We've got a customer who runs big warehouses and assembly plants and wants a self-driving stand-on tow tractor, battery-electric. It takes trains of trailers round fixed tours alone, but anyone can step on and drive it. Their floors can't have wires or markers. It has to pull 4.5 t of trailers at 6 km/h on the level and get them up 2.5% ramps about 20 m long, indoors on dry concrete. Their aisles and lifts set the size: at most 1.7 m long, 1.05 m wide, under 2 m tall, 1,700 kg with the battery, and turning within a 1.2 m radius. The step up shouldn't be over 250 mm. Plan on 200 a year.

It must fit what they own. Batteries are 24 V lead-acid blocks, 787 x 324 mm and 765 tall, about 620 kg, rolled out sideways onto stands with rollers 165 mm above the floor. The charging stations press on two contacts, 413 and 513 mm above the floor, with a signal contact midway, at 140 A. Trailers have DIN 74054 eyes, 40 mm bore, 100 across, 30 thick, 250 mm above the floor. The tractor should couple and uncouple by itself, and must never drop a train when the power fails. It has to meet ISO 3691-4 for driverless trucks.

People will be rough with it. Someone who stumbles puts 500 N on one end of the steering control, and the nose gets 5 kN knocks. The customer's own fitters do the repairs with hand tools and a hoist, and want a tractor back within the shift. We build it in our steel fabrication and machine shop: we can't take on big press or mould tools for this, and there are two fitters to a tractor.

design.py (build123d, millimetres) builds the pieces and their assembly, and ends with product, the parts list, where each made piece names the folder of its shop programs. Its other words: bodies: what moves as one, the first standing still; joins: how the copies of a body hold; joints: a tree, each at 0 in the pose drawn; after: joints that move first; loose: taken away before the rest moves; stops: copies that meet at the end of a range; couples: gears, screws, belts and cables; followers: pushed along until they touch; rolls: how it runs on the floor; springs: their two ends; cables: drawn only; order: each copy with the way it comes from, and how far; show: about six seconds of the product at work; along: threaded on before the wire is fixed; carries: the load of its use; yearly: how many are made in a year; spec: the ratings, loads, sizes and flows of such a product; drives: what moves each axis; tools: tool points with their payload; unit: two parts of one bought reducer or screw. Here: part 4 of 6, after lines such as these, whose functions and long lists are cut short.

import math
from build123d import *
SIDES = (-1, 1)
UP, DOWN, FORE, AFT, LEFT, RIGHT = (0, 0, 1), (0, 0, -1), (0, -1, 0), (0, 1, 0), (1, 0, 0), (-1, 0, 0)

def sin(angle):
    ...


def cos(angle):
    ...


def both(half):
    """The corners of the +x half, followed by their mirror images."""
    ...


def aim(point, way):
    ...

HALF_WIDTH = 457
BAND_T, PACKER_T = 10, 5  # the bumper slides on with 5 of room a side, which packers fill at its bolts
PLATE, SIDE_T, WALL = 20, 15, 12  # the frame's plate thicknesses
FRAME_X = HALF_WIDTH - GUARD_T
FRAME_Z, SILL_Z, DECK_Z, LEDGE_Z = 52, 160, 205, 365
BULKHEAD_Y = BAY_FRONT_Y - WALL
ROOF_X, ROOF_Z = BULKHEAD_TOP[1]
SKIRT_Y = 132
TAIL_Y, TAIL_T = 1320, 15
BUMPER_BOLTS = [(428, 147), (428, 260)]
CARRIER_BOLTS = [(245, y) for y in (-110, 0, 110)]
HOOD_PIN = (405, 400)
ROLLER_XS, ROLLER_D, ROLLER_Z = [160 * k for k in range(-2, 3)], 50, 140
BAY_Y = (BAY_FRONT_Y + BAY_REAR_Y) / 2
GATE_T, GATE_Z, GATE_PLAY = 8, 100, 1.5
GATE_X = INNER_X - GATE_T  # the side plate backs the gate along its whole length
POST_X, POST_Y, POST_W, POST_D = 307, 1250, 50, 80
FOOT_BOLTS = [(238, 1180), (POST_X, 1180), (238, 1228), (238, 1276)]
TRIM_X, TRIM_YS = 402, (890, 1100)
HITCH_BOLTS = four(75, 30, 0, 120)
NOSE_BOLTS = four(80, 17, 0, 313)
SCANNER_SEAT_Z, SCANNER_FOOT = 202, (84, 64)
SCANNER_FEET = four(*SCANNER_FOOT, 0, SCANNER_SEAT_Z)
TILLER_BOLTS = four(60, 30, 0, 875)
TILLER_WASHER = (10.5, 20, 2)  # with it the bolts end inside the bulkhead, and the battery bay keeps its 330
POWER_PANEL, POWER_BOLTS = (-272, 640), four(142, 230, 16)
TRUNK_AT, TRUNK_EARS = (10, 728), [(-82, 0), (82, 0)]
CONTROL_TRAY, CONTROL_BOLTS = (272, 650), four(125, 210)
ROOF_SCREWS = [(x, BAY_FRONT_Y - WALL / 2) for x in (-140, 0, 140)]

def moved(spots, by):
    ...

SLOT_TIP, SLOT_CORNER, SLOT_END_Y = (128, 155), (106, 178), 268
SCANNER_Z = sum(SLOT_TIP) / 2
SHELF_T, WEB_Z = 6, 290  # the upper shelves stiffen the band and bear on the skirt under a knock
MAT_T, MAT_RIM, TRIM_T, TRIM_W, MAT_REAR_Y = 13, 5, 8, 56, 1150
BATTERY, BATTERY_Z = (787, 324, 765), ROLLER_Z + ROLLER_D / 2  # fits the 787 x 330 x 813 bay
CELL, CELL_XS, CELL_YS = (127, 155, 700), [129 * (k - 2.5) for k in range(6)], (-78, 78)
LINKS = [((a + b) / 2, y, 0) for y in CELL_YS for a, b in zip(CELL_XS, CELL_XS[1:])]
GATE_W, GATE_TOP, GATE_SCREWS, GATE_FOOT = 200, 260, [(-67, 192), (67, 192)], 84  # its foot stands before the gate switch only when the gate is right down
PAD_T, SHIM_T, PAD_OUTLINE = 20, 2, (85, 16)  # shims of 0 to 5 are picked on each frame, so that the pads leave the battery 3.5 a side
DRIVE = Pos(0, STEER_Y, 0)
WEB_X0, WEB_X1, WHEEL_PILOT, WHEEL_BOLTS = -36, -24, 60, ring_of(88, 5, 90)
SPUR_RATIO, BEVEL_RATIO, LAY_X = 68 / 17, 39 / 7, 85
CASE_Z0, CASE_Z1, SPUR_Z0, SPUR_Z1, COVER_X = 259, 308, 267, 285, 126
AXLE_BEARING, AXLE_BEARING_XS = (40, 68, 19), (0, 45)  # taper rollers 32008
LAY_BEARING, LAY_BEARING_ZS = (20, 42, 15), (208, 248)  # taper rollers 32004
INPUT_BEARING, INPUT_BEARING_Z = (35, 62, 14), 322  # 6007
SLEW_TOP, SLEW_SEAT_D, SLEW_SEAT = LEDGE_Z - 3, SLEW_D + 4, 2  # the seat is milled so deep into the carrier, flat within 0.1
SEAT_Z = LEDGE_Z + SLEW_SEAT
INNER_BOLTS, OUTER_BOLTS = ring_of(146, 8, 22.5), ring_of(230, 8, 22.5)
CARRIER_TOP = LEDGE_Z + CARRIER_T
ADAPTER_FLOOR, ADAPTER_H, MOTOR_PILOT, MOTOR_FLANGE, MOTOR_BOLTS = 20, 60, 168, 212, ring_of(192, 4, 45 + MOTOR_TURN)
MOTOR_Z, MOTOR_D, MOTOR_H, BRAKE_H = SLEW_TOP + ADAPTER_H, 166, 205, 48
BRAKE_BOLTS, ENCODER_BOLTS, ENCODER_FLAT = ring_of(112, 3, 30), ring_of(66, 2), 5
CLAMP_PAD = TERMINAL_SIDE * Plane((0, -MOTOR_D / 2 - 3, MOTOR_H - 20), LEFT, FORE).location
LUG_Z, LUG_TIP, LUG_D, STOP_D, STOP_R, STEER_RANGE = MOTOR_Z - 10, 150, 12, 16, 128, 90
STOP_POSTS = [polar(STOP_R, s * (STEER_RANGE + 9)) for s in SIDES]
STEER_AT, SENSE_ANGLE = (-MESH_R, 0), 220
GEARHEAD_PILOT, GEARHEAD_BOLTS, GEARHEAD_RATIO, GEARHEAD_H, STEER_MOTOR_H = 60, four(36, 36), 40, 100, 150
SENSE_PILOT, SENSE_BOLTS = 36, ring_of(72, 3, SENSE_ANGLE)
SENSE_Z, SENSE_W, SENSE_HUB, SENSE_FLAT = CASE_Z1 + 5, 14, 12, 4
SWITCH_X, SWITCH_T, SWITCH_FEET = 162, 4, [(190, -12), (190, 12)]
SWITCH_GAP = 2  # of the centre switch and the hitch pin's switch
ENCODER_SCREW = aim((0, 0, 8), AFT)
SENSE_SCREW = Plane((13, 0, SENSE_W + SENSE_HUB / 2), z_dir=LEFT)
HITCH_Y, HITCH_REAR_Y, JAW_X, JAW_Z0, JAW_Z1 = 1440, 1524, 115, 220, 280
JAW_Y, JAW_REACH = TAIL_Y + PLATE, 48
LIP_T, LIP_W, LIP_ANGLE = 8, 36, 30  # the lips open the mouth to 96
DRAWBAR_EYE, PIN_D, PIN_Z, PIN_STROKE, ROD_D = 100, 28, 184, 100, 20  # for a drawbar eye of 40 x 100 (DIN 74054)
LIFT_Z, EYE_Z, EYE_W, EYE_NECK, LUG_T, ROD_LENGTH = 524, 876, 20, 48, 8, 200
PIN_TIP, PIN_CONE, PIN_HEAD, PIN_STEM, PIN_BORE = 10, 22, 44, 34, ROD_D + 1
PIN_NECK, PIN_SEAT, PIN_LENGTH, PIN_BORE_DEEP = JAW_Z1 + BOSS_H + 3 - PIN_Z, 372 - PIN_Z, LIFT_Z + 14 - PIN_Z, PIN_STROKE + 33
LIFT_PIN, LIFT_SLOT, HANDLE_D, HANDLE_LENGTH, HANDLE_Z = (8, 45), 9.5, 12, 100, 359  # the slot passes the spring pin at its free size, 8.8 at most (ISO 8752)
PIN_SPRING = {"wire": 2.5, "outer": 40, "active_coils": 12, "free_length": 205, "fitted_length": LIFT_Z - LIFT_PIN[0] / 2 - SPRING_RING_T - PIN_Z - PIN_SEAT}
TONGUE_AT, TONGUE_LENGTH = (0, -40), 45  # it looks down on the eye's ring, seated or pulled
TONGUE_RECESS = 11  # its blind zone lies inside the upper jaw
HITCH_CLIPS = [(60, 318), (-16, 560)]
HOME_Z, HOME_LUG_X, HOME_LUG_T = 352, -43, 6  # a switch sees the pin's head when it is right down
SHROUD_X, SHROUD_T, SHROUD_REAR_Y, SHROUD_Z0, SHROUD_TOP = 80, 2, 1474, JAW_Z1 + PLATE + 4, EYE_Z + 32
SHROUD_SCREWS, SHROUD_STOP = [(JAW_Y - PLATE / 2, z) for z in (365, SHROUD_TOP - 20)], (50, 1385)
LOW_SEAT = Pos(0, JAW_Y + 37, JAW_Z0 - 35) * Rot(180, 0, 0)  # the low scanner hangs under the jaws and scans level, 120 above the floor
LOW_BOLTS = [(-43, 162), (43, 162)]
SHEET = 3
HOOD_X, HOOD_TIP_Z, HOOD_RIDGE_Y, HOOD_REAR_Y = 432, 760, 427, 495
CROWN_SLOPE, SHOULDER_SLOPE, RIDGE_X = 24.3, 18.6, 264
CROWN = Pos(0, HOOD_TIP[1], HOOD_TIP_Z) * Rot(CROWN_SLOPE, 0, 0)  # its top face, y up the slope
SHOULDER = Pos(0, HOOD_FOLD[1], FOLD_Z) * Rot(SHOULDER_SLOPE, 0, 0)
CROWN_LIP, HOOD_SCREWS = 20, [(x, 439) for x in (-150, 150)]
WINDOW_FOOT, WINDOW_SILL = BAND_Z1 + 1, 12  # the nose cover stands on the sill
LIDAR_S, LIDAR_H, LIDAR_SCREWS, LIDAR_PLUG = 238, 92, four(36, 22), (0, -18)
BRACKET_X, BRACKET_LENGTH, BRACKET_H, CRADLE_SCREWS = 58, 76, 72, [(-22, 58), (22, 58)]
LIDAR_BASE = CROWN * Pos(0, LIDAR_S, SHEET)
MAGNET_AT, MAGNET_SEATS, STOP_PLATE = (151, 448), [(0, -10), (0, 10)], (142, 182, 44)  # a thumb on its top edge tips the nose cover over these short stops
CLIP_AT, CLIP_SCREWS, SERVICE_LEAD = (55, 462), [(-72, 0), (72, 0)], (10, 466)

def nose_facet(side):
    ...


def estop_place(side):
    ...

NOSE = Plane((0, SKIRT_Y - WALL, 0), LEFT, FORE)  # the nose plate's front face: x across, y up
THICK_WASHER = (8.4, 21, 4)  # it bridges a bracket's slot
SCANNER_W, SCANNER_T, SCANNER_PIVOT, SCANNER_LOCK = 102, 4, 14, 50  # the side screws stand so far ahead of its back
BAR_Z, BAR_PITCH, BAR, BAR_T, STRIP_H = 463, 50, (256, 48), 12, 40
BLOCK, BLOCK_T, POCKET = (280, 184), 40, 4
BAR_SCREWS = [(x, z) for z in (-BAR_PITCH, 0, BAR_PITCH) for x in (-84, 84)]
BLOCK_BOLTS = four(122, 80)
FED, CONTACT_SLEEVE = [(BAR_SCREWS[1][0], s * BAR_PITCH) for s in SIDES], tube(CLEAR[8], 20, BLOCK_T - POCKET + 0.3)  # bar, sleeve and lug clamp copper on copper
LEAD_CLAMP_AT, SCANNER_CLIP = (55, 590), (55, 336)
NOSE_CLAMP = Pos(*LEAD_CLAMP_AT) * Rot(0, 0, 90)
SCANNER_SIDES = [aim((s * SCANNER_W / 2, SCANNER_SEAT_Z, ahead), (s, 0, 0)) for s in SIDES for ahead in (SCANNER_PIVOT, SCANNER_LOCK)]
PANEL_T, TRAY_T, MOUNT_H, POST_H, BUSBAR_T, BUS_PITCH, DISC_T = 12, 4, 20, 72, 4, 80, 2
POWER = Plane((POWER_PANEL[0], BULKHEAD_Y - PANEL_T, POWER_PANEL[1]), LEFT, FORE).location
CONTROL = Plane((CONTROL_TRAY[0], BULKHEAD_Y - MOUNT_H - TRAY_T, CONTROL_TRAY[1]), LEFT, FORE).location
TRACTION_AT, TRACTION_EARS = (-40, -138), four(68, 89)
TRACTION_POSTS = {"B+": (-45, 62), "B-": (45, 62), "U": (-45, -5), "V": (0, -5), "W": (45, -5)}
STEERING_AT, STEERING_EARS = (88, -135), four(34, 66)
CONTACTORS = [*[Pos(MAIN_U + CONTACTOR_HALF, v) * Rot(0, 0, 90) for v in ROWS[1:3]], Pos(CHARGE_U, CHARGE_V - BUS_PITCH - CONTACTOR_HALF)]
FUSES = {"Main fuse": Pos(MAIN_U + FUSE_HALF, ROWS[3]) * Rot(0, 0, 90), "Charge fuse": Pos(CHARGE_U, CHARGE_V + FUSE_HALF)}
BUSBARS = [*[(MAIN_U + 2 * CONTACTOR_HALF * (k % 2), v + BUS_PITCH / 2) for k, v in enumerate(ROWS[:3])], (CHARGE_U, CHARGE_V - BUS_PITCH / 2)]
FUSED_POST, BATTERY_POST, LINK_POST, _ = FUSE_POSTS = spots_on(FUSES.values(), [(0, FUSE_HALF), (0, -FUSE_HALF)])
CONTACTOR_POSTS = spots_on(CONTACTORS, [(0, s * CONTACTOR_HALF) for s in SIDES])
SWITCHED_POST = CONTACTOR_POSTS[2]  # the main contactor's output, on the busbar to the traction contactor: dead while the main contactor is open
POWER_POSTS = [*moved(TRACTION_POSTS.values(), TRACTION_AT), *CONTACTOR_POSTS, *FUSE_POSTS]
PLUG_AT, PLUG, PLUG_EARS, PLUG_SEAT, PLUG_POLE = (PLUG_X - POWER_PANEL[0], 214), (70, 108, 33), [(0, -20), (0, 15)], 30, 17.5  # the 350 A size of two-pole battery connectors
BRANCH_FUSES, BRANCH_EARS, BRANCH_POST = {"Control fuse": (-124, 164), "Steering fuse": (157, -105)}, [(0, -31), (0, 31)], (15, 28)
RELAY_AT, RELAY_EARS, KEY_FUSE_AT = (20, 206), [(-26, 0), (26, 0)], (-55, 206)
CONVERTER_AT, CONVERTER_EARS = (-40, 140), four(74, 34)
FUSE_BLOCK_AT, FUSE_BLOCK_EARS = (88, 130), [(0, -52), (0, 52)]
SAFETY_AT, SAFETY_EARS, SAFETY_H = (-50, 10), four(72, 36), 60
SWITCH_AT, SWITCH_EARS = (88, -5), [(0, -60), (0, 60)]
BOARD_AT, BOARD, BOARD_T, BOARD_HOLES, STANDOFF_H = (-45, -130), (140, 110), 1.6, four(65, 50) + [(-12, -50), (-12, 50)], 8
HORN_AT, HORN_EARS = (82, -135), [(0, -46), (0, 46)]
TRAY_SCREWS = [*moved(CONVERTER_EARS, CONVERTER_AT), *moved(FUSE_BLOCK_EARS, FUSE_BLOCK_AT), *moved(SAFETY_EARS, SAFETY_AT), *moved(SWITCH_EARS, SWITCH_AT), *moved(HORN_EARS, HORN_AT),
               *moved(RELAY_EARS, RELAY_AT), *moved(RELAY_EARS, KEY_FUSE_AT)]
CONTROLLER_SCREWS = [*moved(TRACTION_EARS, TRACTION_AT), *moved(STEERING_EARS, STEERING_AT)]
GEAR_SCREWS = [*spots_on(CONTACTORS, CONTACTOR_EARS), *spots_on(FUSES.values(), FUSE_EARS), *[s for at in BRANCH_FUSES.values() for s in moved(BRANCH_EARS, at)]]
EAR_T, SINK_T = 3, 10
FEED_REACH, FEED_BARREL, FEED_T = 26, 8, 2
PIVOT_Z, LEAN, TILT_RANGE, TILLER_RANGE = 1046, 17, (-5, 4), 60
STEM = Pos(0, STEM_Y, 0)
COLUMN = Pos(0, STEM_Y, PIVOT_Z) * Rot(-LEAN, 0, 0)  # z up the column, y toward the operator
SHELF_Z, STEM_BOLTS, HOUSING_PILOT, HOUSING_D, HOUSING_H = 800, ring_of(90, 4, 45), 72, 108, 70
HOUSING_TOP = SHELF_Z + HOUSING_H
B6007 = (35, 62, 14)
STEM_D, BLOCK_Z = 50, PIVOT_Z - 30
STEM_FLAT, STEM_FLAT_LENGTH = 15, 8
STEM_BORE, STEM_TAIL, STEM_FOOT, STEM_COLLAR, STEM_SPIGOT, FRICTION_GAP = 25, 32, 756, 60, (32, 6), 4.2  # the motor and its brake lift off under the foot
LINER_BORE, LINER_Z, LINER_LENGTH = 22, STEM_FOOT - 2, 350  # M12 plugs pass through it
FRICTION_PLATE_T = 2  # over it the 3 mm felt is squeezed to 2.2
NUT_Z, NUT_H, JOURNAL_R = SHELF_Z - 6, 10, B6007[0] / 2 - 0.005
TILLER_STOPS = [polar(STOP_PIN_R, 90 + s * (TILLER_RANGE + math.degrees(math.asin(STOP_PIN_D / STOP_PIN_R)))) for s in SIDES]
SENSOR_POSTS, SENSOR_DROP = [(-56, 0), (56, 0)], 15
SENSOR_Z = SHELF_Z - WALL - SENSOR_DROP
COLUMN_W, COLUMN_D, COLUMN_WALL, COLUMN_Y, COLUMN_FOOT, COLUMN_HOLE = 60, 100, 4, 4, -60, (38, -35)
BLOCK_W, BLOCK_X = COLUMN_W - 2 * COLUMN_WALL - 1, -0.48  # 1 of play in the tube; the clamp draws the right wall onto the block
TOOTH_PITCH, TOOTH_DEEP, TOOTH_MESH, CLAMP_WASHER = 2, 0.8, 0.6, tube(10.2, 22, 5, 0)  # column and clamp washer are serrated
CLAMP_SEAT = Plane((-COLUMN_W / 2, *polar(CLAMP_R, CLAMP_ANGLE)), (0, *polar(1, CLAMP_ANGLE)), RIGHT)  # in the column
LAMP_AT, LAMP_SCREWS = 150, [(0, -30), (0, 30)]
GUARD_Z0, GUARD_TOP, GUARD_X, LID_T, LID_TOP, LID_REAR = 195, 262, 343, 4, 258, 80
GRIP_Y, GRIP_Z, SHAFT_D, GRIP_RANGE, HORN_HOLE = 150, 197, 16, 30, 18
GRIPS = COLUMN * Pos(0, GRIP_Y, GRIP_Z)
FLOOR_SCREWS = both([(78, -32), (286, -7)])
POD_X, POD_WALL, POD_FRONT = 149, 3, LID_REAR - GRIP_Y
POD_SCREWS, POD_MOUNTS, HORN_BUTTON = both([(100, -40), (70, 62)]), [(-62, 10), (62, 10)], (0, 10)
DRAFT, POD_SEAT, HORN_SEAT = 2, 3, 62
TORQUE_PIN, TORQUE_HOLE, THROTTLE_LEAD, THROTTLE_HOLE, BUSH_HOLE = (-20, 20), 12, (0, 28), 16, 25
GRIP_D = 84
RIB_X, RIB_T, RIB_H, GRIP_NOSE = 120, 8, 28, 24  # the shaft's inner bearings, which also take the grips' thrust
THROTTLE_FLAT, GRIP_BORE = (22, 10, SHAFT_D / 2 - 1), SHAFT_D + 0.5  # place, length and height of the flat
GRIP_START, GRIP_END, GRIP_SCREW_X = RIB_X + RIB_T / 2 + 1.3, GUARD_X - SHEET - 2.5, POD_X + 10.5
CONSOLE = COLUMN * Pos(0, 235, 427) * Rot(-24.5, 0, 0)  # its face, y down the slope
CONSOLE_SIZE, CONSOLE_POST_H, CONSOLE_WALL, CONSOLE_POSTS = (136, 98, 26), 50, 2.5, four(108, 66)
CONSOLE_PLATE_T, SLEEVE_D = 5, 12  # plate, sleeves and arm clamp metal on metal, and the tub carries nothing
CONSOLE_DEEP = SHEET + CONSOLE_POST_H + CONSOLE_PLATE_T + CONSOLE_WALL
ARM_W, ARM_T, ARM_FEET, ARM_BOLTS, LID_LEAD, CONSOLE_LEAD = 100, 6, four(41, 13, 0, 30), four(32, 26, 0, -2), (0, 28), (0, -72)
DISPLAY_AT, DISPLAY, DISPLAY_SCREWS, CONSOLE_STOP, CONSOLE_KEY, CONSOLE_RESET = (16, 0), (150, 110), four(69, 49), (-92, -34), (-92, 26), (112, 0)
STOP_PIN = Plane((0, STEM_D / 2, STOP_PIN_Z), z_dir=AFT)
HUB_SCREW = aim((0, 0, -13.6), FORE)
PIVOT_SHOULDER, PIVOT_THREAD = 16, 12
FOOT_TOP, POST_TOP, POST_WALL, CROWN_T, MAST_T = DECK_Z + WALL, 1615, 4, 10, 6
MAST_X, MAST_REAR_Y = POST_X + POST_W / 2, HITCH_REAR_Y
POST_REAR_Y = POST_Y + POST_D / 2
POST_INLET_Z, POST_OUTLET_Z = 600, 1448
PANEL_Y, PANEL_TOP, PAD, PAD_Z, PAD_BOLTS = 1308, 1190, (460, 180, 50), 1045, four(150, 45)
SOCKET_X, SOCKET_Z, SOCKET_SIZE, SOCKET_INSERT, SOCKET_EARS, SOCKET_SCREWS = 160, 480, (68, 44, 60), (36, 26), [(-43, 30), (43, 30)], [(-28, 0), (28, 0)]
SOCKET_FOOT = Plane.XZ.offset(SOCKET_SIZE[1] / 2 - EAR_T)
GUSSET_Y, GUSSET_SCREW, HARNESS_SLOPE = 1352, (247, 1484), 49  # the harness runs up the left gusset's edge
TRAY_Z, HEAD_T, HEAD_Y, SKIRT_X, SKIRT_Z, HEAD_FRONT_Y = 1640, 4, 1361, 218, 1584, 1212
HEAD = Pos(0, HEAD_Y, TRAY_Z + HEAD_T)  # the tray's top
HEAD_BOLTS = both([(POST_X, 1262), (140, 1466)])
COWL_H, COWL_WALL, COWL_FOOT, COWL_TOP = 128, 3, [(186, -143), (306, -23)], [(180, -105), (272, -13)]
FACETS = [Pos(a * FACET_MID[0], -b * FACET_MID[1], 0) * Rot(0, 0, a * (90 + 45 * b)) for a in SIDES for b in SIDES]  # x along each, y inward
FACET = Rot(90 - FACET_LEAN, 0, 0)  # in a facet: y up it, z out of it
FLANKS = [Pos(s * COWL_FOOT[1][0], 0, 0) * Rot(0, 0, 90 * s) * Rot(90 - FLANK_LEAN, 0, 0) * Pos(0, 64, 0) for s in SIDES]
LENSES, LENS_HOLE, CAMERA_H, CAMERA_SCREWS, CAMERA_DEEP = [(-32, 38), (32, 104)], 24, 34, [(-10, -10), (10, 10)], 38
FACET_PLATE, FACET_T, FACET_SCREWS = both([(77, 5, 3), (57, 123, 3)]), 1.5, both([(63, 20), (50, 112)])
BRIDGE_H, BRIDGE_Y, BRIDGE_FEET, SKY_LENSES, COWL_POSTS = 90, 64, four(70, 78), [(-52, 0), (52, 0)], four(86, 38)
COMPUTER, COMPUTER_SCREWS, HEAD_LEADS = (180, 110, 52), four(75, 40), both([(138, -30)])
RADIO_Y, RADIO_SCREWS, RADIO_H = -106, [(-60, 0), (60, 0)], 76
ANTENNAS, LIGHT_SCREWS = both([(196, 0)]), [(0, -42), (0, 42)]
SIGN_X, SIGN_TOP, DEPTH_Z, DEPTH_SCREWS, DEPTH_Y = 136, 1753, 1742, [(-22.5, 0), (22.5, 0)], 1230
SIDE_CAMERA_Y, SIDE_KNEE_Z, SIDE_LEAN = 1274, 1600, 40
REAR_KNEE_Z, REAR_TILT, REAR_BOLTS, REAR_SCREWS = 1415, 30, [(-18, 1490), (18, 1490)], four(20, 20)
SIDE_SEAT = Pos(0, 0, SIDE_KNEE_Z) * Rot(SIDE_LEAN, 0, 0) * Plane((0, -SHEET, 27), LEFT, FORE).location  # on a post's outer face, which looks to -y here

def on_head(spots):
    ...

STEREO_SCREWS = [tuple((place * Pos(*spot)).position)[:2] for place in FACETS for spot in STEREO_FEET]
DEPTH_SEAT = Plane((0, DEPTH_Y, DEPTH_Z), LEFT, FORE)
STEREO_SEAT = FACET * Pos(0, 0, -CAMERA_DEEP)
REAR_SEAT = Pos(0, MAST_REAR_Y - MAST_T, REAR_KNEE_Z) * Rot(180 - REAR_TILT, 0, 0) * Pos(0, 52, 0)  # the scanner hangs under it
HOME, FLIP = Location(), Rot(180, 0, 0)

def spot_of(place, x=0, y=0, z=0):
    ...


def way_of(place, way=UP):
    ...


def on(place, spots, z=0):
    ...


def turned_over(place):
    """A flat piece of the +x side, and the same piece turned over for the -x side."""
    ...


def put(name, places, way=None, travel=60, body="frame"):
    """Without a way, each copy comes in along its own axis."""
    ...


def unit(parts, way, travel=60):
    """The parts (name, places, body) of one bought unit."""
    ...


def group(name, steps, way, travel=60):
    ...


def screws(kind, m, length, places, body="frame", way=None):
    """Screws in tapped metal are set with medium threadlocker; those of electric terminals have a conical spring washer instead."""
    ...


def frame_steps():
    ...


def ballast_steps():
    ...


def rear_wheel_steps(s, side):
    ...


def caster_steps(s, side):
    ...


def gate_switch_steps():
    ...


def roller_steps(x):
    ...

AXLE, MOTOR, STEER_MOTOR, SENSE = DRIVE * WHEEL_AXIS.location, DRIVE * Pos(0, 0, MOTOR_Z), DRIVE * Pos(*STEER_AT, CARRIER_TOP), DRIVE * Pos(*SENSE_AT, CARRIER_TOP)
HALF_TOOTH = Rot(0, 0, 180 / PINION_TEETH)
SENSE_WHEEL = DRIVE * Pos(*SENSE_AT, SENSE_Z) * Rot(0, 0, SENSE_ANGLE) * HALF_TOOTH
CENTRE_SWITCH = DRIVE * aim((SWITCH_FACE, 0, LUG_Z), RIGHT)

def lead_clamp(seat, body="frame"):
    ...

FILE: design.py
def drive_steps():
    axle_seats, lay_seats = [AXLE * Pos(0, 0, z) for z in AXLE_BEARING_XS], [DRIVE * Pos(LAY_X, 0, z) for z in LAY_BEARING_ZS]
    input_seat, carrier_top, brake = DRIVE * Pos(0, 0, INPUT_BEARING_Z), DRIVE * Pos(0, 0, CARRIER_TOP), MOTOR * Pos(0, 0, MOTOR_H)
    pinion, encoder = DRIVE * Pos(*STEER_AT, CASE_Z1 - 1) * HALF_TOOTH, brake * Pos(0, 0, BRAKE_H)
    return [*group("drive unit", [
        *unit([("Gearbox case", DRIVE, "steering"), ("Gearbox cover", AXLE * Pos(0, 0, COVER_X), "steering"),
               ("Wheel axle", AXLE, "drive wheel"), ("Axle bearing cone", axle_seats, "drive wheel"), ("Axle bearing cup", axle_seats, "steering"), ("Axle seal", AXLE * Pos(0, 0, -8), "steering"),
               ("Lay shaft", DRIVE * Pos(LAY_X, 0, 0), "lay shaft"), ("Lay bearing cone", lay_seats, "lay shaft"), ("Lay bearing cup", lay_seats, "steering"),
               ("Input pinion", DRIVE, "traction rotor"), ("Input bearing inner ring", input_seat, "traction rotor"), ("Input bearing outer ring", input_seat, "steering"),
               ("Input seal", input_seat * Pos(0, 0, INPUT_BEARING[2] + 2), "steering")], UP),
        *group("drive wheel", [*put("Drive hub", AXLE, body="drive wheel"), *unit([("Tyre band", AXLE, "drive wheel"), ("Drive tyre", AXLE, "drive wheel")], RIGHT, 120)], RIGHT, 100),
        *screws("Hex bolt", 12, 25, [place * FLIP for place in on(AXLE, WHEEL_BOLTS, WEB_X0)], "drive wheel"),
        *put("Steering ring", DRIVE * Pos(0, 0, CASE_Z1), travel=110, body="steering"),
        *unit([("Slewing inner ring", DRIVE, "steering"), ("Slewing outer ring", DRIVE)], UP, 90),
        *put("Drive carrier", DRIVE * Pos(0, 0, LEDGE_Z)),
        *screws("Cap screw", 10, 50, on(carrier_top, OUTER_BOLTS)),
        *group("adapter", [
            *put("Motor adapter", DRIVE * Pos(0, 0, SLEW_TOP), body="steering"),
            *put("Steering lug", DRIVE * aim((LUG_TIP - 65, 0, LUG_Z), LEFT), body="steering")], UP),
        *screws("Cap screw", 10, 90, on(DRIVE, INNER_BOLTS, SLEW_TOP + ADAPTER_FLOOR), "steering"),
        *put("Stop post", on(DRIVE, STOP_POSTS, SEAT_Z), travel=70),
        *unit([("Traction stator", MOTOR, "steering"), ("Traction rotor", MOTOR, "traction rotor")], UP, 90),
        *screws("Cap screw", 8, 25, on(MOTOR, MOTOR_BOLTS, 12), "steering"),
        *lead_clamp(MOTOR * CLAMP_PAD, "steering"),
        *unit([("Brake body", brake, "steering"), ("Brake disc", brake, "traction rotor")], UP, 80),
        *screws("Cap screw", 6, 60, on(encoder, BRAKE_BOLTS), "steering"),
        *unit([("Motor encoder", encoder, "steering"), ("Encoder hub", encoder, "traction rotor")], UP, 30),
        *screws("Set screw", 4, 8, encoder * ENCODER_SCREW * Pos(0, 0, ENCODER_FLAT + 7.99), "traction rotor"),
        *screws("Cap screw", 4, 10, on(encoder, ENCODER_BOLTS, 3), "steering"),
        *unit([("Gearhead case", STEER_MOTOR), ("Gearhead output", STEER_MOTOR * HALF_TOOTH, "steering pinion"),
               ("Steering stator", STEER_MOTOR * Pos(0, 0, GEARHEAD_H)), ("Steering rotor", STEER_MOTOR * Pos(0, 0, GEARHEAD_H), "steering rotor")], UP, 420),
        *screws("Cap screw", 8, 25, on(STEER_MOTOR, GEARHEAD_BOLTS, 12)),
        *put("Steering pinion", pinion, DOWN, body="steering pinion"),
        *put("Pinion washer", pinion * FLIP, travel=20, body="steering pinion"),
        *screws("Hex bolt", 8, 20, pinion * FLIP * Pos(0, 0, 5), "steering pinion"),
        *unit([("Steering encoder", SENSE), ("Encoder shaft", SENSE_WHEEL * Pos(0, 0, CARRIER_TOP - SENSE_Z), "encoder pinion")], UP, 400),
        *screws("Cap screw", 5, 12, on(SENSE, SENSE_BOLTS, 5)),
        *put("Encoder pinion", SENSE_WHEEL, DOWN, 50, "encoder pinion"),
        *screws("Set screw", 4, 8, SENSE_WHEEL * SENSE_SCREW.location * Pos(0, 0, SENSE_FLAT - 5.01), "encoder pinion"),
        *put("Encoder clip", SENSE_WHEEL * Pos(0, 0, -1.02), way_of(SENSE_WHEEL, RIGHT), 20, "encoder pinion"),
        *put("Switch bracket", carrier_top),
        *screws("Cap screw", 5, 12, on(carrier_top, SWITCH_FEET, SWITCH_T)),
        *put("Proximity switch", CENTRE_SWITCH, LEFT),
        *put("Switch nut", DRIVE * aim((SWITCH_X + SWITCH_T, 0, LUG_Z), LEFT), travel=30)], UP, 950),
        *screws("Hex bolt", 12, 40, on(carrier_top, both(CARRIER_BOLTS))),
    ]


def traction_post(name):
    return moved([TRACTION_POSTS[name]], TRACTION_AT)[0]


# terminal, height of the lug, direction of its cable
LUGS = {"battery +": (BATTERY_POST, POST_H, -90), "battery -": (traction_post("B-"), POST_H, 70), "charger +": (CONTACTOR_POSTS[4], POST_H, 180),
        "charger -": (traction_post("B-"), POST_H + BUSBAR_T, 130), "link to the main fuse": (FUSED_POST, POST_H + BUSBAR_T, 45), "link to the charge fuse": (LINK_POST, POST_H, 150),
        **{phase: (traction_post(phase), POST_H, -90) for phase in "UVW"}}
LUG_PLACES = {name: POWER * Pos(*spot, z) * Rot(0, 0, angle) for name, (spot, z, angle) in LUGS.items()}
STACKED_POSTS = [FUSED_POST, traction_post("B-")]
FEED_LUG = POWER * Pos(*SWITCHED_POST, POST_H + BUSBAR_T) * Rot(0, 0, -30)
DUCT_PLACE = Plane((TRUNK_AT[0], BULKHEAD_Y, TRUNK_AT[1]), LEFT, FORE).location


def terminal_bolts(spots, stack, length):
    seats = on(POWER, spots, POST_H + stack)
    return [*put("Spring washer", seats, travel=20), *screws("Hex bolt", 8, length, [seat * Pos(0, 0, DISC_T) for seat in seats])]


def electrics_steps():
    return [
        *put("Cable duct", DUCT_PLACE, UP, 260),
        *screws("Cap screw", 6, 12, on(DUCT_PLACE, TRUNK_EARS, EAR_T)),
        *group("power panel", [
            *put("Heat plate", POWER),
            *put("Traction controller", POWER * Pos(*TRACTION_AT), travel=20),
            *put("Steering controller", POWER * Pos(*STEERING_AT), travel=90),
            *screws("Cap screw", 6, 20, on(POWER, CONTROLLER_SCREWS, SINK_T)),
            *put("Contactor", [POWER * place for place in CONTACTORS], travel=90),
            *[s for name, place in FUSES.items() for s in put(name, POWER * place, travel=90)],
            *[s for name, at in BRANCH_FUSES.items() for s in put(name, POWER * Pos(*at), travel=90)],
            *screws("Cap screw", 5, 12, on(POWER, GEAR_SCREWS, EAR_T)),
            *put("Tractor plug", POWER * Pos(*PLUG_AT), travel=90),
            *screws("Cap screw", 6, 40, on(POWER, moved(PLUG_EARS, PLUG_AT), PLUG_SEAT)),
            *put("Busbar", [place * Rot(0, 0, 90) for place in on(POWER, BUSBARS, POST_H)], travel=20),
            *[s for name, place in LUG_PLACES.items() for s in put("Battery lug" if "battery" in name else "Cable lug", place, travel=30)],
            *put("Feed lug", FEED_LUG, travel=30),
            *terminal_bolts([spot for spot in POWER_POSTS if spot not in (*STACKED_POSTS, SWITCHED_POST)], BUSBAR_T, 16),
            *terminal_bolts([SWITCHED_POST], BUSBAR_T + FEED_T, 20),
            *terminal_bolts(STACKED_POSTS, 2 * BUSBAR_T, 20)], UP, 600),
        *screws("Cap screw", 8, 20, on(POWER, POWER_BOLTS), way=((0, -105, 0), (0, 0, 560))),
        *put("Rubber mount", on(CONTROL, CONTROL_BOLTS, -TRAY_T - MOUNT_H), travel=20),
        *group("control tray", [
            *put("Control tray", CONTROL),
            *put("Board standoff", on(CONTROL, moved(BOARD_HOLES, BOARD_AT), -TRAY_T), AFT, 20),
            *put("Interface board", CONTROL * Pos(*BOARD_AT, STANDOFF_H), travel=20),
            *screws("Button screw", 3, 8, on(CONTROL, moved(BOARD_HOLES, BOARD_AT), STANDOFF_H + BOARD_T)),
            *[s for name, at in (("Converter", CONVERTER_AT), ("Fuse block", FUSE_BLOCK_AT), ("Safety controller", SAFETY_AT), ("Network switch", SWITCH_AT), ("Horn", HORN_AT), ("Key relay", RELAY_AT),
                                     ("Key fuse", KEY_FUSE_AT))
              for s in put(name, CONTROL * Pos(*at), travel=90)],
            *screws("Cap screw", 4, 8, on(CONTROL, TRAY_SCREWS, EAR_T))], UP, 600),
        *screws("Cap screw", 6, 10, on(CONTROL, CONTROL_BOLTS)),
    ]


HITCH = Pos(0, HITCH_Y, 0)
TONGUE_SWITCH = HITCH * aim((*TONGUE_AT, JAW_Z1 + TONGUE_RECESS), DOWN)
HOME_SWITCH = HITCH * aim((-PIN_HEAD / 2 - SWITCH_GAP, 0, HOME_Z), LEFT)
BACK_CLIPS = [Plane((x, JAW_Y, z), way, AFT).location for (x, z), way in zip(HITCH_CLIPS, (UP, LEFT))]
TAIL_STOP = Pos(*SHROUD_STOP, SHROUD_TOP + SHROUD_T)
MAT = Pos(0, 0, DECK_Z)


def hitch_steps():
    eye, outside, heel = HITCH * Pos(0, 0, EYE_Z), EYE_W / 2 + 0.2 + LUG_T, LIP_T * cos(LIP_ANGLE)
    jaws = [HITCH * Pos(0, 0, JAW_Z1), HITCH * Pos(0, 0, JAW_Z0) * Rot(0, 180, 0)]  # z points out of the mouth
    return [*group("hitch", [
        *put("Hitch back", Pos(0, JAW_Y, 0)),
        *put("Lower jaw", HITCH * Pos(0, 0, JAW_Z0 - PLATE), AFT),
        *put("Hitch funnel", HITCH * Pos(0, 0, JAW_Z0), AFT, 180),
        *put("Upper jaw", jaws[0], AFT, 220),
        *put("Jaw lip", [jaw * Pos(0, JAW_REACH, heel) * Rot(LIP_ANGLE, 180, 0) for jaw in jaws], AFT),
        *put("Guide boss", jaws),
        *put("Guide bush", jaws, travel=80),
        *put("Actuator lug", [eye * Pos(s * (outside - LUG_T / 2), 0, 0) for s in SIDES], AFT, 200),
        *put("Switch lug", HITCH * Pos(HOME_LUG_X, 0, 0)),
        *put("Tongue switch", TONGUE_SWITCH, UP),
        *put("Switch nut", HITCH * Pos(*TONGUE_AT, JAW_Z1 + PLATE), travel=40),
        *put("Proximity switch", HOME_SWITCH, RIGHT),
        *put("Switch nut", HITCH * aim((HOME_LUG_X - HOME_LUG_T / 2, 0, HOME_Z), RIGHT), travel=30),
        *put("Cable clip", BACK_CLIPS, AFT),
        *screws("Cap screw", 5, 10, [place * Pos(0, 0, 2) for place in BACK_CLIPS]),
        *group("hitch pin", [
            *put("Hitch pin", HITCH * Pos(0, 0, PIN_Z), body="hitch pin"),
            *put("Pin handle", HITCH * Plane((0, 2 - PIN_HEAD / 2, HANDLE_Z), UP, AFT).location, travel=60, body="hitch pin"),
            *put("Pin spring", HITCH * Pos(0, 0, PIN_Z + PIN_SEAT), travel=180, body="hitch pin"),
            *put("Spring ring", HITCH * Pos(0, 0, PIN_Z + PIN_SEAT + PIN_SPRING["fitted_length"]), travel=40, body="hitch rod")], ((0, 0, 180), (0, 160, 0))),
        *unit([("Actuator case", eye), ("Actuator rod", HITCH * Pos(0, 0, LIFT_Z), "hitch rod")], ((0, 0, 28), (0, 120, 0))),
        *put("Lift pin", HITCH * Plane((-LIFT_PIN[1] / 2, 0, LIFT_Z), FORE, LEFT).location, travel=50, body="hitch rod"),
        *screws("Hex bolt", 10, 50, eye * aim((outside, 0, 0), LEFT)),
        *put("Eye nut", eye * aim((-outside, 0, 0), RIGHT), travel=30),
        *group("low scanner", [
            *put("Low bracket", HOME),
            *put("Rear scanner", LOW_SEAT),
            *screws("Button screw", 3, 8, behind([LOW_SEAT], REAR_SCREWS, SHEET))], DOWN, 150),
        *screws("Button screw", 6, 12, [aim((x, JAW_Y + SHEET, z), AFT) for x, z in LOW_BOLTS]),
        *group("hitch shroud", [
            *put("Hitch shroud", HOME),
            *put("Shroud cap", Pos(0, 0, SHROUD_TOP)),
            *stop_button(TAIL_STOP, SHROUD_T)], ((0, 0, 10), (0, 220, 0))),
        *screws("Button screw", 6, 12, [aim((s * (SHROUD_X + SHROUD_T), *spot), (s, 0, 0)) for s in SIDES for spot in SHROUD_SCREWS])], AFT),
        *screws("Hex bolt", 16, 60, [aim((x, JAW_Y, z), AFT) for x, z in HITCH_BOLTS]),
        *put("Lock nut M16", [aim((x, TAIL_Y - TAIL_T, z), FORE) for x, z in HITCH_BOLTS], travel=35),
        *put("Safety mat", MAT),
        *put("Edge trim", on(MAT, both([(TRIM_X, sum(TRIM_YS) / 2)]), MAT_RIM)),
        *screws("Countersunk screw", 6, 25, on(MAT, both([(TRIM_X, y) for y in TRIM_YS]), MAT_RIM + TRIM_T)),
    ]


SIDE_BRACKETS = [Pos(s * MAST_X, SIDE_CAMERA_Y, 0) * Rot(0, 0, 90 * s) for s in SIDES]
BACKREST = Plane((0, PANEL_Y, PAD_Z), LEFT, FORE).location
GUSSET_CLIP = Plane((GUSSET_SCREW[0], GUSSET_Y - MAST_T / 2, GUSSET_SCREW[1]), (-sin(HARNESS_SLOPE), 0, -cos(HARNESS_SLOPE)), FORE).location
SOCKET = Pos(SOCKET_X, PANEL_Y + MAST_T + SOCKET_SIZE[1] / 2, SOCKET_Z)


def behind(places, spots, sheet):
    """Screws that come through the sheet on which the pieces stand."""
    return [place * FLIP for seat in places for place in on(seat, spots, -sheet)]


def mast_steps():
    seats = [place * SIDE_SEAT for place in SIDE_BRACKETS]
    return [*group("mast", [
        *put("Back panel", HOME),
        *put("Mast post", [Pos(s * POST_X, POST_Y, FOOT_TOP) for s in SIDES], FORE),
        *put("Mast foot", turned_over(Pos(0, 0, DECK_Z + WALL / 2)), DOWN),
        *put("Mast canopy", HOME, AFT),
        *put("Mast gusset", [Pos(0, GUSSET_Y, 0) * Rot(0, 0, 90 - 90 * s) for s in SIDES], UP, 200),
        *put("Mast crown", Pos(0, 0, POST_TOP)),
        *[s for place in SIDE_BRACKETS for s in put("Side camera bracket", place, way_of(place, FORE))],
        *put("Lead bush", aim((POST_X, POST_REAR_Y, POST_OUTLET_Z), AFT), ((0, 8, 0), (-100, 0, 0))),
        *put("Lead bush", aim((POST_X, POST_REAR_Y, POST_INLET_Z), AFT)),
        *put("Harness clip", GUSSET_CLIP),
        *screws("Button screw", 5, 10, GUSSET_CLIP * Pos(0, 0, 2)),
        *put("Mast socket", SOCKET, AFT),
        *screws("Cap screw", 6, 10, behind([SOCKET * SOCKET_FOOT.location], SOCKET_EARS, 0)),
        *put("Depth camera", seats),
        *screws("Button screw", 3, 8, behind(seats, DEPTH_SCREWS, SHEET)),
        *group("backrest", [*put("Pad plate", BACKREST), *put("Backrest pad", BACKREST)], FORE, 180),
        *screws("Button screw", 8, 16, behind([BACKREST], PAD_BOLTS, MAST_T)),
        *group("rear scanner", [
            *put("Rear bracket", HOME),
            *put("Rear scanner", REAR_SEAT),
            *screws("Button screw", 3, 8, behind([REAR_SEAT], REAR_SCREWS, SHEET))], FORE, 400),
        *screws("Button screw", 6, 10, [aim((x, MAST_REAR_Y - MAST_T - SHEET, z), FORE) for x, z in REAR_BOLTS])], UP, 800),
        *screws("Hex bolt", 12, 30, on(HOME, both(FOOT_BOLTS), FOOT_TOP)),
        *put("Mast plug", SOCKET, DOWN, 30),
        *screws("Cap screw", 4, 10, behind([SOCKET], SOCKET_SCREWS, EAR_T)),
    ]


CAMERAS = [place for facet_place in FACETS for place in on(HEAD * facet_place * STEREO_SEAT, LENSES)] + on(HEAD, SKY_LENSES, BRIDGE_H)
LIGHT_BARS, RADIO = [HEAD * place for place in FLANKS], HEAD * Pos(0, RADIO_Y, -HEAD_T)


def head_steps():
    def stereo_pair(k, name, place):
        pair = CAMERAS[2 * k:2 * k + 2]
        return group(f"stereo pair {k + 1}", [*put(name, place), *put("Stereo camera", pair), *screws("Cap screw", 3, 10, behind(pair, CAMERA_SCREWS, HEAD_T))], UP, 140)

    plates = [HEAD * place * FACET for place in FACETS]
    return [
        *put("Head spacer", on(HOME, HEAD_BOLTS, POST_TOP + CROWN_T), travel=30),
        *group("camera head", [
            *put("Head tray", HEAD),
            *put("Head skirt", Pos(0, 0, SKIRT_Z), DOWN),
            *put("Head sign", HOME, FORE),
            *put("Depth camera", DEPTH_SEAT.location),
            *screws("Button screw", 3, 8, behind([DEPTH_SEAT.location], DEPTH_SCREWS, SHEET)),
            *put("Tray bush", on(HEAD, HEAD_LEADS), travel=20),
            *put("Radio", RADIO, DOWN),
            *screws("Button screw", 4, 10, on(RADIO, RADIO_SCREWS, HEAD_T)),
            *put("Vision computer", HEAD, travel=130),
            *screws("Button screw", 4, 10, behind([HEAD], COMPUTER_SCREWS, HEAD_T)),
            *[s for k, place in enumerate(FACETS) for s in stereo_pair(k, "Stereo bracket", HEAD * place)],
            *screws("Button screw", 4, 8, behind([HEAD], STEREO_SCREWS, HEAD_T)),
            *stereo_pair(len(FACETS), "Camera bridge", HEAD),
            *screws("Button screw", 4, 8, on(HEAD, BRIDGE_FEET, HEAD_T)),
            *put("Housing spacer", on(HEAD, COWL_POSTS, BRIDGE_H), travel=20)], UP, 100),
        *screws("Hex bolt", 10, 30, on(HEAD, on_head(HEAD_BOLTS))),
        *group("camera housing", [
            *put("Camera housing", HEAD),
            *put("Facet plate", plates, travel=20),
            *put("Facet screw", [seat for place in plates for seat in on(place, FACET_SCREWS, FACET_T)], travel=15),
            *put("Light bar", LIGHT_BARS),
            *screws("Button screw", 3, 8, behind(LIGHT_BARS, LIGHT_SCREWS, COWL_WALL)),
            *put("Antenna", on(HEAD, ANTENNAS, COWL_H), travel=20),
            *put("Antenna nut", on(HEAD * FLIP, ANTENNAS, COWL_WALL - COWL_H), travel=140)], (0, sin(16), cos(16)), 150),
        *screws("Button screw", 4, 10, on(HEAD, COWL_POSTS, COWL_H)),
    ]


LAMP = COLUMN * Plane((0, COLUMN_Y - COLUMN_D / 2, LAMP_AT), LEFT, FORE).location
CLAMP_DISC = COLUMN * CLAMP_SEAT.location * Pos(0, 0, -TOOTH_MESH)
LEVER = Plane(spot_of(CLAMP_DISC, z=CLAMP_WASHER[-1][1]), (0, cos(38), -sin(38)), RIGHT).location
HORN_PLACE, TILLER_SENSOR = GRIPS * Pos(*HORN_BUTTON, HORN_SEAT), STEM * Pos(0, 0, SENSOR_Z)


def stop_button(place, sheet, body="frame"):
    return [
        *put("Stop legend", place, travel=10, body=body),
        *unit([("Stop body", place, body), ("Stop head", place, body)], way_of(place), 45),
        *put("Panel nut", place * FLIP * Pos(0, 0, sheet), travel=40, body=body),
    ]


def stem_steps():
    shelf, seats = STEM * Pos(0, 0, SHELF_Z), [aim((x, BULKHEAD_Y - WALL, z), FORE) for x, z in TILLER_BOLTS]
    rings = lambda z, way: unit([("Stem bearing inner ring", STEM * Pos(0, 0, z), "stem"), ("Stem bearing outer ring", STEM * Pos(0, 0, z))], way, 30)
    return [*group("stem", [
        *put("Stem housing", shelf),
        *rings(NUT_Z, DOWN),
        *put("Stem spacer", STEM * Pos(0, 0, NUT_Z + B6007[2]), travel=80, body="stem"),
        *rings(HOUSING_TOP - B6007[2], UP),
        *put("Tiller stop", on(STEM, TILLER_STOPS, HOUSING_TOP - 16), travel=30),
        *put("Friction plate", STEM * Pos(0, 0, HOUSING_TOP), travel=30),
        *put("Friction ring", STEM * Pos(0, 0, HOUSING_TOP + FRICTION_PLATE_T), travel=30),
        *group("stem weldment", [
            *put("Tiller stem", STEM, body="stem"),
            *put("Tilt block", STEM * Pos(BLOCK_X, 0, PIVOT_Z), body="stem"),
            *put("Stem pin", STEM * STOP_PIN.location * Pos(0, 0, (STEM_BORE + 1 - STEM_D) / 2), body="stem"),
            *put("Stem liner", STEM * Pos(0, 0, LINER_Z), travel=LINER_LENGTH + 20, body="stem")], UP, 160),
        *put("Stem nut", STEM * Pos(0, 0, NUT_Z) * FLIP, travel=70, body="stem"),
        *put("Tiller bracket", STEM, DOWN, 200),
        *screws("Cap screw", 8, 25, behind([shelf], STEM_BOLTS, WALL)),
        *put("Sensor spacer", behind([shelf], SENSOR_POSTS, WALL)),
        *unit([("Tiller sensor", TILLER_SENSOR), ("Tiller sensor hub", TILLER_SENSOR, "stem")], DOWN, 40),
        *screws("Cap screw", 5, 12, behind([TILLER_SENSOR], SENSOR_POSTS, 4)),
        *screws("Set screw", 4, 8, TILLER_SENSOR * HUB_SCREW * Pos(0, 0, STEM_FLAT + 7.99), "stem")], UP, 230),
        *put("Washer M10", seats, travel=20),
        *screws("Hex bolt", 10, 25, [seat * Pos(0, 0, TILLER_WASHER[2]) for seat in seats]),
    ]

def column_steps():
    up, down, aft = (way_of(COLUMN, way) for way in (UP, DOWN, AFT))
    wall = GRIPS * Plane((0, POD_FRONT, 0), LEFT, FORE).location
    grips = [GRIPS * Plane((0, 0, 0), DOWN, (s, 0, 0)).location for s in SIDES]
    floor, plate = COLUMN * Pos(0, 0, GUARD_Z0), CONSOLE * Pos(0, 0, CONSOLE_WALL - CONSOLE_DEEP)
    return [*group("column", [
        *put("Tiller column", COLUMN, body="column"),
        *put("Pivot boss", [COLUMN * aim((s * COLUMN_W / 2, 0, 0), (s, 0, 0)) for s in SIDES], body="column"),
        *group("guard lid", [
            *put("Guard lid", COLUMN, body="column"),
            *put("Clinch nut M6", behind([COLUMN], ARM_FEET, LID_T - LID_TOP), travel=10, body="column")], up, 80),
        *put("Guard band", COLUMN, up, 100, "column"),
        *put("Floor post", on(floor, FLOOR_SCREWS, SHEET), down, 80, "column"),
        *put("Grip rib", [GRIPS * Pos(s * RIB_X, 0, 0) for s in SIDES], down, 100, "column"),
        *put("Lead bush", COLUMN * aim((0, COLUMN_Y + COLUMN_D / 2, GRIP_Z + THROTTLE_LEAD[1]), AFT), (way_of(COLUMN, (0, 8, 0)), way_of(COLUMN, (0, 0, -90))), body="column"),
        *unit([("Column lamp", LAMP, "column"), ("Lamp lens", LAMP, "column")], way_of(LAMP)),
        *screws("Button screw", 4, 10, on(LAMP, LAMP_SCREWS, 5), "column"),
        *put("Torque bush", wall * Pos(*TORQUE_PIN) * FLIP, travel=20, body="column"),
        *put("Throttle bush", wall * Pos(*THROTTLE_LEAD) * FLIP, travel=20, body="column"),
        *unit([("Throttle sensor", GRIPS, "column"), ("Throttle hub", GRIPS, "grips")], aft, 120),
        *put("Shaft bush", [GRIPS * aim((s * (GUARD_X - SHEET), 0, 0), (-s, 0, 0)) for s in SIDES], travel=10, body="column"),
        *put("Rib bush", [GRIPS * aim((s * (RIB_X + RIB_T / 2), 0, 0), (s, 0, 0)) for s in SIDES], travel=15, body="column"),
        *put("Twist grip", grips, aft, 100, "grips"),
        *put("Grip shaft", GRIPS * Rot(0, 90, 0), travel=2 * GUARD_X + 10, body="grips"),
        *screws("Set screw", 4, 8, GRIPS * Pos(THROTTLE_FLAT[0], 0, -THROTTLE_FLAT[2] - 7.99) * FLIP, "grips"),
        *screws("Countersunk screw", 5, 45, [place * aim((GRIP_D / 2, 0, GRIP_SCREW_X), LEFT) for place in grips], "grips"),
        *group("upper pod", [
            *put("Upper pod", GRIPS, body="column"),
            *put("Threaded insert", behind([GRIPS], POD_SCREWS, 0), body="column"),
            *put("Horn button", HORN_PLACE, body="column"),
            *put("Panel nut", HORN_PLACE * FLIP * Pos(0, 0, 5.5), travel=70, body="column")], up, 100),
        *put("Nut M5", behind([wall], POD_MOUNTS, POD_WALL + 0.15), down, body="column"),
        *screws("Button screw", 5, 16, on(wall, POD_MOUNTS, LID_T), "column"),
        *put("Lower pod", GRIPS, down, 80, "column"),
        *screws("Cap screw", 4, 10, behind([GRIPS], POD_SCREWS, POD_SEAT), "column", (way_of(COLUMN, (0, 0, -80)),)),
        *put("Console arm", COLUMN, up, body="column"),
        *screws("Button screw", 6, 16, on(COLUMN, ARM_FEET, LID_TOP + ARM_T), "column"),
        *put("Guard floor", floor, (way_of(COLUMN, (0, 0, -90)), way_of(COLUMN, (0, 220, 0))), body="column"),
        *screws("Button screw", 5, 12, behind([floor], FLOOR_SCREWS, 0), "column"),
        *put("Arm bush", COLUMN * Pos(*LID_LEAD, LID_TOP + ARM_T), travel=20, body="column"),
        *put("Console tub", CONSOLE, body="column"),
        *put("Console sleeve", on(CONSOLE, ARM_BOLTS, -CONSOLE_DEEP), travel=70, body="column"),
        *group("console plate", [
            *put("Console plate", plate, body="column"),
            *put("Console spacer", on(plate, CONSOLE_POSTS, CONSOLE_PLATE_T), travel=20, body="column"),
            *screws("Countersunk screw", 5, 12, behind([plate], CONSOLE_POSTS, 0), "column")], way_of(CONSOLE), 70),
        *screws("Button screw", 5, 12, on(plate, ARM_BOLTS, CONSOLE_PLATE_T), "column"),
        *group("console face", [
            *put("Console face", CONSOLE, body="column"),
            *put("Display", CONSOLE * Pos(*DISPLAY_AT, -SHEET), way_of(CONSOLE, DOWN), body="column"),
            *screws("Button screw", 3, 8, on(CONSOLE, moved(DISPLAY_SCREWS, DISPLAY_AT)), "column"),
            *stop_button(CONSOLE * Pos(*CONSOLE_STOP), SHEET, "column"),
            *put("Key switch", CONSOLE * Pos(*CONSOLE_KEY), body="column"),
            *put("Reset button", CONSOLE * Pos(*CONSOLE_RESET), body="column"),
            *put("Panel nut", behind([CONSOLE], [CONSOLE_KEY, CONSOLE_RESET], SHEET), travel=40, body="column")], way_of(CONSOLE)),
        *screws("Button screw", 5, 10, on(CONSOLE, CONSOLE_POSTS), "column")], up, 160),
        *put("Pivot screw", [COLUMN * aim((BLOCK_X + s * (BLOCK_W / 2 + PIVOT_SHOULDER), 0, 0), (s, 0, 0)) for s in SIDES], body="stem"),
        *put("Clamp washer", CLAMP_DISC, travel=20, body="clamp washer"),
        *put("Clamp lever", LEVER, travel=40, body="clamp lever"),
    ]


CHARGER = NOSE.location * Pos(0, BAR_Z, 0)
SLEEVES = on(CHARGER, FED, BLOCK_T - POCKET - CONTACT_SLEEVE[-1][1])
BAR_LUGS = [place * Rot(0, 180, 0) for place in SLEEVES]
NOSE_CLIP = NOSE.location * Pos(*SCANNER_CLIP) * Rot(0, 0, 90)


def nose_steps():
    bars, plain = CHARGER * Pos(0, 0, BLOCK_T - POCKET), [spot for spot in BAR_SCREWS if spot not in FED]
    feet = on(NOSE.location, SCANNER_FEET, SCANNER_T - WALL)
    return [*group("nose", [
        *put("Nose plate", NOSE.location),
        *put("Charge block", CHARGER, travel=120),
        *screws("Cap screw", 8, 30, behind([CHARGER], BLOCK_BOLTS, WALL)),
        *put("Contact sleeve", SLEEVES),
        *put("Charge bar", on(bars, [(0, s * BAR_PITCH) for s in SIDES]), travel=80),
        *put("Pilot strip", bars, travel=80),
        *screws("Countersunk screw", 8, 65, on(bars, BAR_SCREWS, BAR_T)),
        *put("Cable lug", BAR_LUGS, travel=30),
        *put("Spring washer", [place * Pos(0, 0, BUSBAR_T) for place in BAR_LUGS], travel=30),
        *put("Nut M8", [place * Pos(0, 0, BUSBAR_T + DISC_T) for place in BAR_LUGS], travel=30),
        *put("Washer M8", behind([CHARGER], plain, 0), travel=30),
        *put("Lock nut M8", behind([CHARGER], plain, 1.6), travel=30),
        *put("Cable clip", NOSE_CLIP),
        *screws("Cap screw", 5, 10, NOSE_CLIP * Pos(0, 0, 2)),
        *lead_clamp(NOSE.location * NOSE_CLAMP)], FORE),
        *screws("Hex bolt", 10, 25, on(NOSE.location, NOSE_BOLTS)),
        *group("front scanner", [
            *unit([("Front scanner", NOSE.location), ("Scanner window", Pos(0, SKIRT_Y - WALL - SCANNER_W / 2, SCANNER_Z))], FORE),
            *[s for place in turned_over(Pos(0, SKIRT_Y, SCANNER_SEAT_Z)) for s in put("Scanner bracket", place, way_of(place, LEFT))],
            *screws("Button screw", 6, 12, [NOSE.location * side * Pos(0, 0, SCANNER_T) for side in SCANNER_SIDES])], FORE, 120),
        *put("Thick washer", feet, travel=30),
        *screws("Hex bolt", 8, 20, [place * Pos(0, 0, THICK_WASHER[2]) for place in feet]),
        *group("bumper", [*put("Bumper band", HOME), *put("Bottom guard", HOME, FORE), *put("Cover sill", Pos(0, 0, WINDOW_FOOT - SHEET)),
                          *put("Bumper shelf", [place for z in (SLOT_CORNER[0] - SHELF_T / 2, WEB_Z) for place in turned_over(Pos(0, 0, z))], AFT, 500)], FORE, 520),
        *put("Bumper packer", [Pos(s * (FRAME_X + PACKER_T / 2), 0, 0) for s in SIDES], AFT, 110),
        *put("Dome screw", [aim((s * HALF_WIDTH, *spot), (s, 0, 0)) for s in SIDES for spot in BUMPER_BOLTS], travel=40),
    ]


LIDAR, ROOF = LIDAR_BASE * Pos(0, 0, LIDAR_H), Pos(0, 0, ROOF_Z + SHEET)
MAGNETS = [nose_facet(s).location * Pos(*MAGNET_AT, -1.5 * s * SHEET) for s in SIDES]


def hood_steps():
    return [*group("hood", [
        *put("Hood wall", HOME),
        *put("Hood crown", CROWN),
        *put("Clinch nut M5", behind([ROOF], HOOD_SCREWS, 2 * SHEET), travel=10),
        *put("Hood cheek", [Pos(s * (RIDGE_X - SHEET / 2), 0, 0) for s in SIDES], DOWN, 600),
        *put("Hood shoulder", turned_over(SHOULDER * Pos(0, 0, -SHEET / 2)), UP, 180),
        *put("Hood foot", [Pos(s * HOOD_PIN[0], HOOD_PIN[1], LEDGE_Z) * Rot(0, 0, 90 - 90 * s) for s in SIDES], DOWN),
        *put("Cover stop", MAGNETS, DOWN, 180),
        *put("Magnet", [seat for place in MAGNETS for seat in on(place, MAGNET_SEATS, -SHEET / 2)], travel=20),
        *put("Top insert", CROWN),
        *put("Lidar bracket", LIDAR_BASE),
        *screws("Button screw", 6, 20, on(LIDAR_BASE, LIDAR_SCREWS, SHEET)),
        *put("Lock nut M6", behind([CROWN], moved(LIDAR_SCREWS, (0, LIDAR_S)), SHEET), travel=20),
        *put("Lidar plug", LIDAR_BASE * Pos(*LIDAR_PLUG, SHEET), travel=90),
        *group("lidar", [
            *put("Lidar cradle", LIDAR_BASE),
            *put("Clinch nut M5", [LIDAR_BASE * aim((s * (BRACKET_X - 2 * SHEET), *spot), (-s, 0, 0)) for s in SIDES for spot in CRADLE_SCREWS], travel=10),
            *unit([("Lidar body", LIDAR), ("Lidar window", LIDAR)], way_of(LIDAR)),
            *screws("Button screw", 6, 10, behind([LIDAR], [(0, 0)], SHEET))], way_of(LIDAR)),
        *screws("Button screw", 5, 10, [LIDAR_BASE * aim((s * BRACKET_X, *spot), (s, 0, 0)) for s in SIDES for spot in CRADLE_SCREWS])], ((0, 0, 14), (0, -520, 0))),
        *put("Nose cover", HOME, FORE, 100, "nose cover"),
        *group("deck cover", [
            *put("Deck cover", HOME),
            *put("Deck web", [Pos(0, HOOD_RIDGE_Y + SHEET / 2, 0) * Rot(0, 0, 90 - 90 * s) for s in SIDES], FORE),
            *[step for s in SIDES for step in stop_button(estop_place(s), SHEET)],
            *put("Clinch nut M4", behind([ROOF], moved(CLIP_SCREWS, CLIP_AT), SHEET), travel=10),
            *put("Service dock", ROOF * Pos(*CLIP_AT)),
            *screws("Button screw", 4, 10, on(ROOF, moved(CLIP_SCREWS, CLIP_AT), 4))], ((0, 0, 90), (0, 120, 0))),
        *screws("Button screw", 6, 12, on(ROOF, ROOF_SCREWS)),
        *screws("Button screw", 5, 10, on(ROOF, HOOD_SCREWS)),
    ]


BATTERY_PLACE = Pos(0, BAY_Y, BATTERY_Z)
POLE_X, POLE_Z = 38, 6 + CELL[2] + 10
BATTERY_PLUG = POWER * Pos(PLUG_AT[0], PLUG_AT[1] + PLUG[1], 0) * Rot(0, 0, 180)


def battery_steps():
    steps = unit([("Battery tray", BATTERY_PLACE), ("Battery cell", on(BATTERY_PLACE, [(x, y) for y in CELL_YS for x in CELL_XS], 6)),
                  ("Cell link", on(BATTERY_PLACE, [link[:2] for link in LINKS], POLE_Z)), ("End link", BATTERY_PLACE * Pos(CELL_XS[-1] + POLE_X, 0, POLE_Z) * Rot(0, 0, 90)),
                  ("Pole boot", on(BATTERY_PLACE, [(CELL_XS[0] - POLE_X, y) for y in CELL_YS], POLE_Z)), ("Battery lid", BATTERY_PLACE * Pos(0, 0, BATTERY[2] - 3))], RIGHT, 900)
    for s in SIDES:
        pad = Plane((s * GATE_X, BAY_Y, GATE_SCREWS[0][1]), (0, -s, 0), (-s, 0, 0)).location
        steps += group(f"gate at {s * GATE_X}", [
            *put("Battery gate", Pos(s * (GATE_X + GATE_T / 2), BAY_Y, 0)),
            *put("Pad shim", pad),
            *put("Gate pad", pad * Pos(0, 0, SHIM_T)),
            *screws("Countersunk screw", 6, 30, on(pad, [(y, 0) for y, _ in GATE_SCREWS], SHIM_T + PAD_T))], ((0, 0, SILL_Z - GATE_FOOT + 10), (100 * s, 0, 0)))
    return steps + put("Battery plug", BATTERY_PLUG, UP, 120)


ORDER = [
    *frame_steps(), *ballast_steps(),
    *rear_wheel_steps(-1, "right"), *rear_wheel_steps(1, "left"), *caster_steps(-1, "right"), *caster_steps(1, "left"),
    *gate_switch_steps(), *[s for x in ROLLER_XS for s in roller_steps(x)],
    *drive_steps(), *electrics_steps(), *hitch_steps(), *mast_steps(), *head_steps(), *stem_steps(), *column_steps(), *nose_steps(), *hood_steps(), *battery_steps(),
]
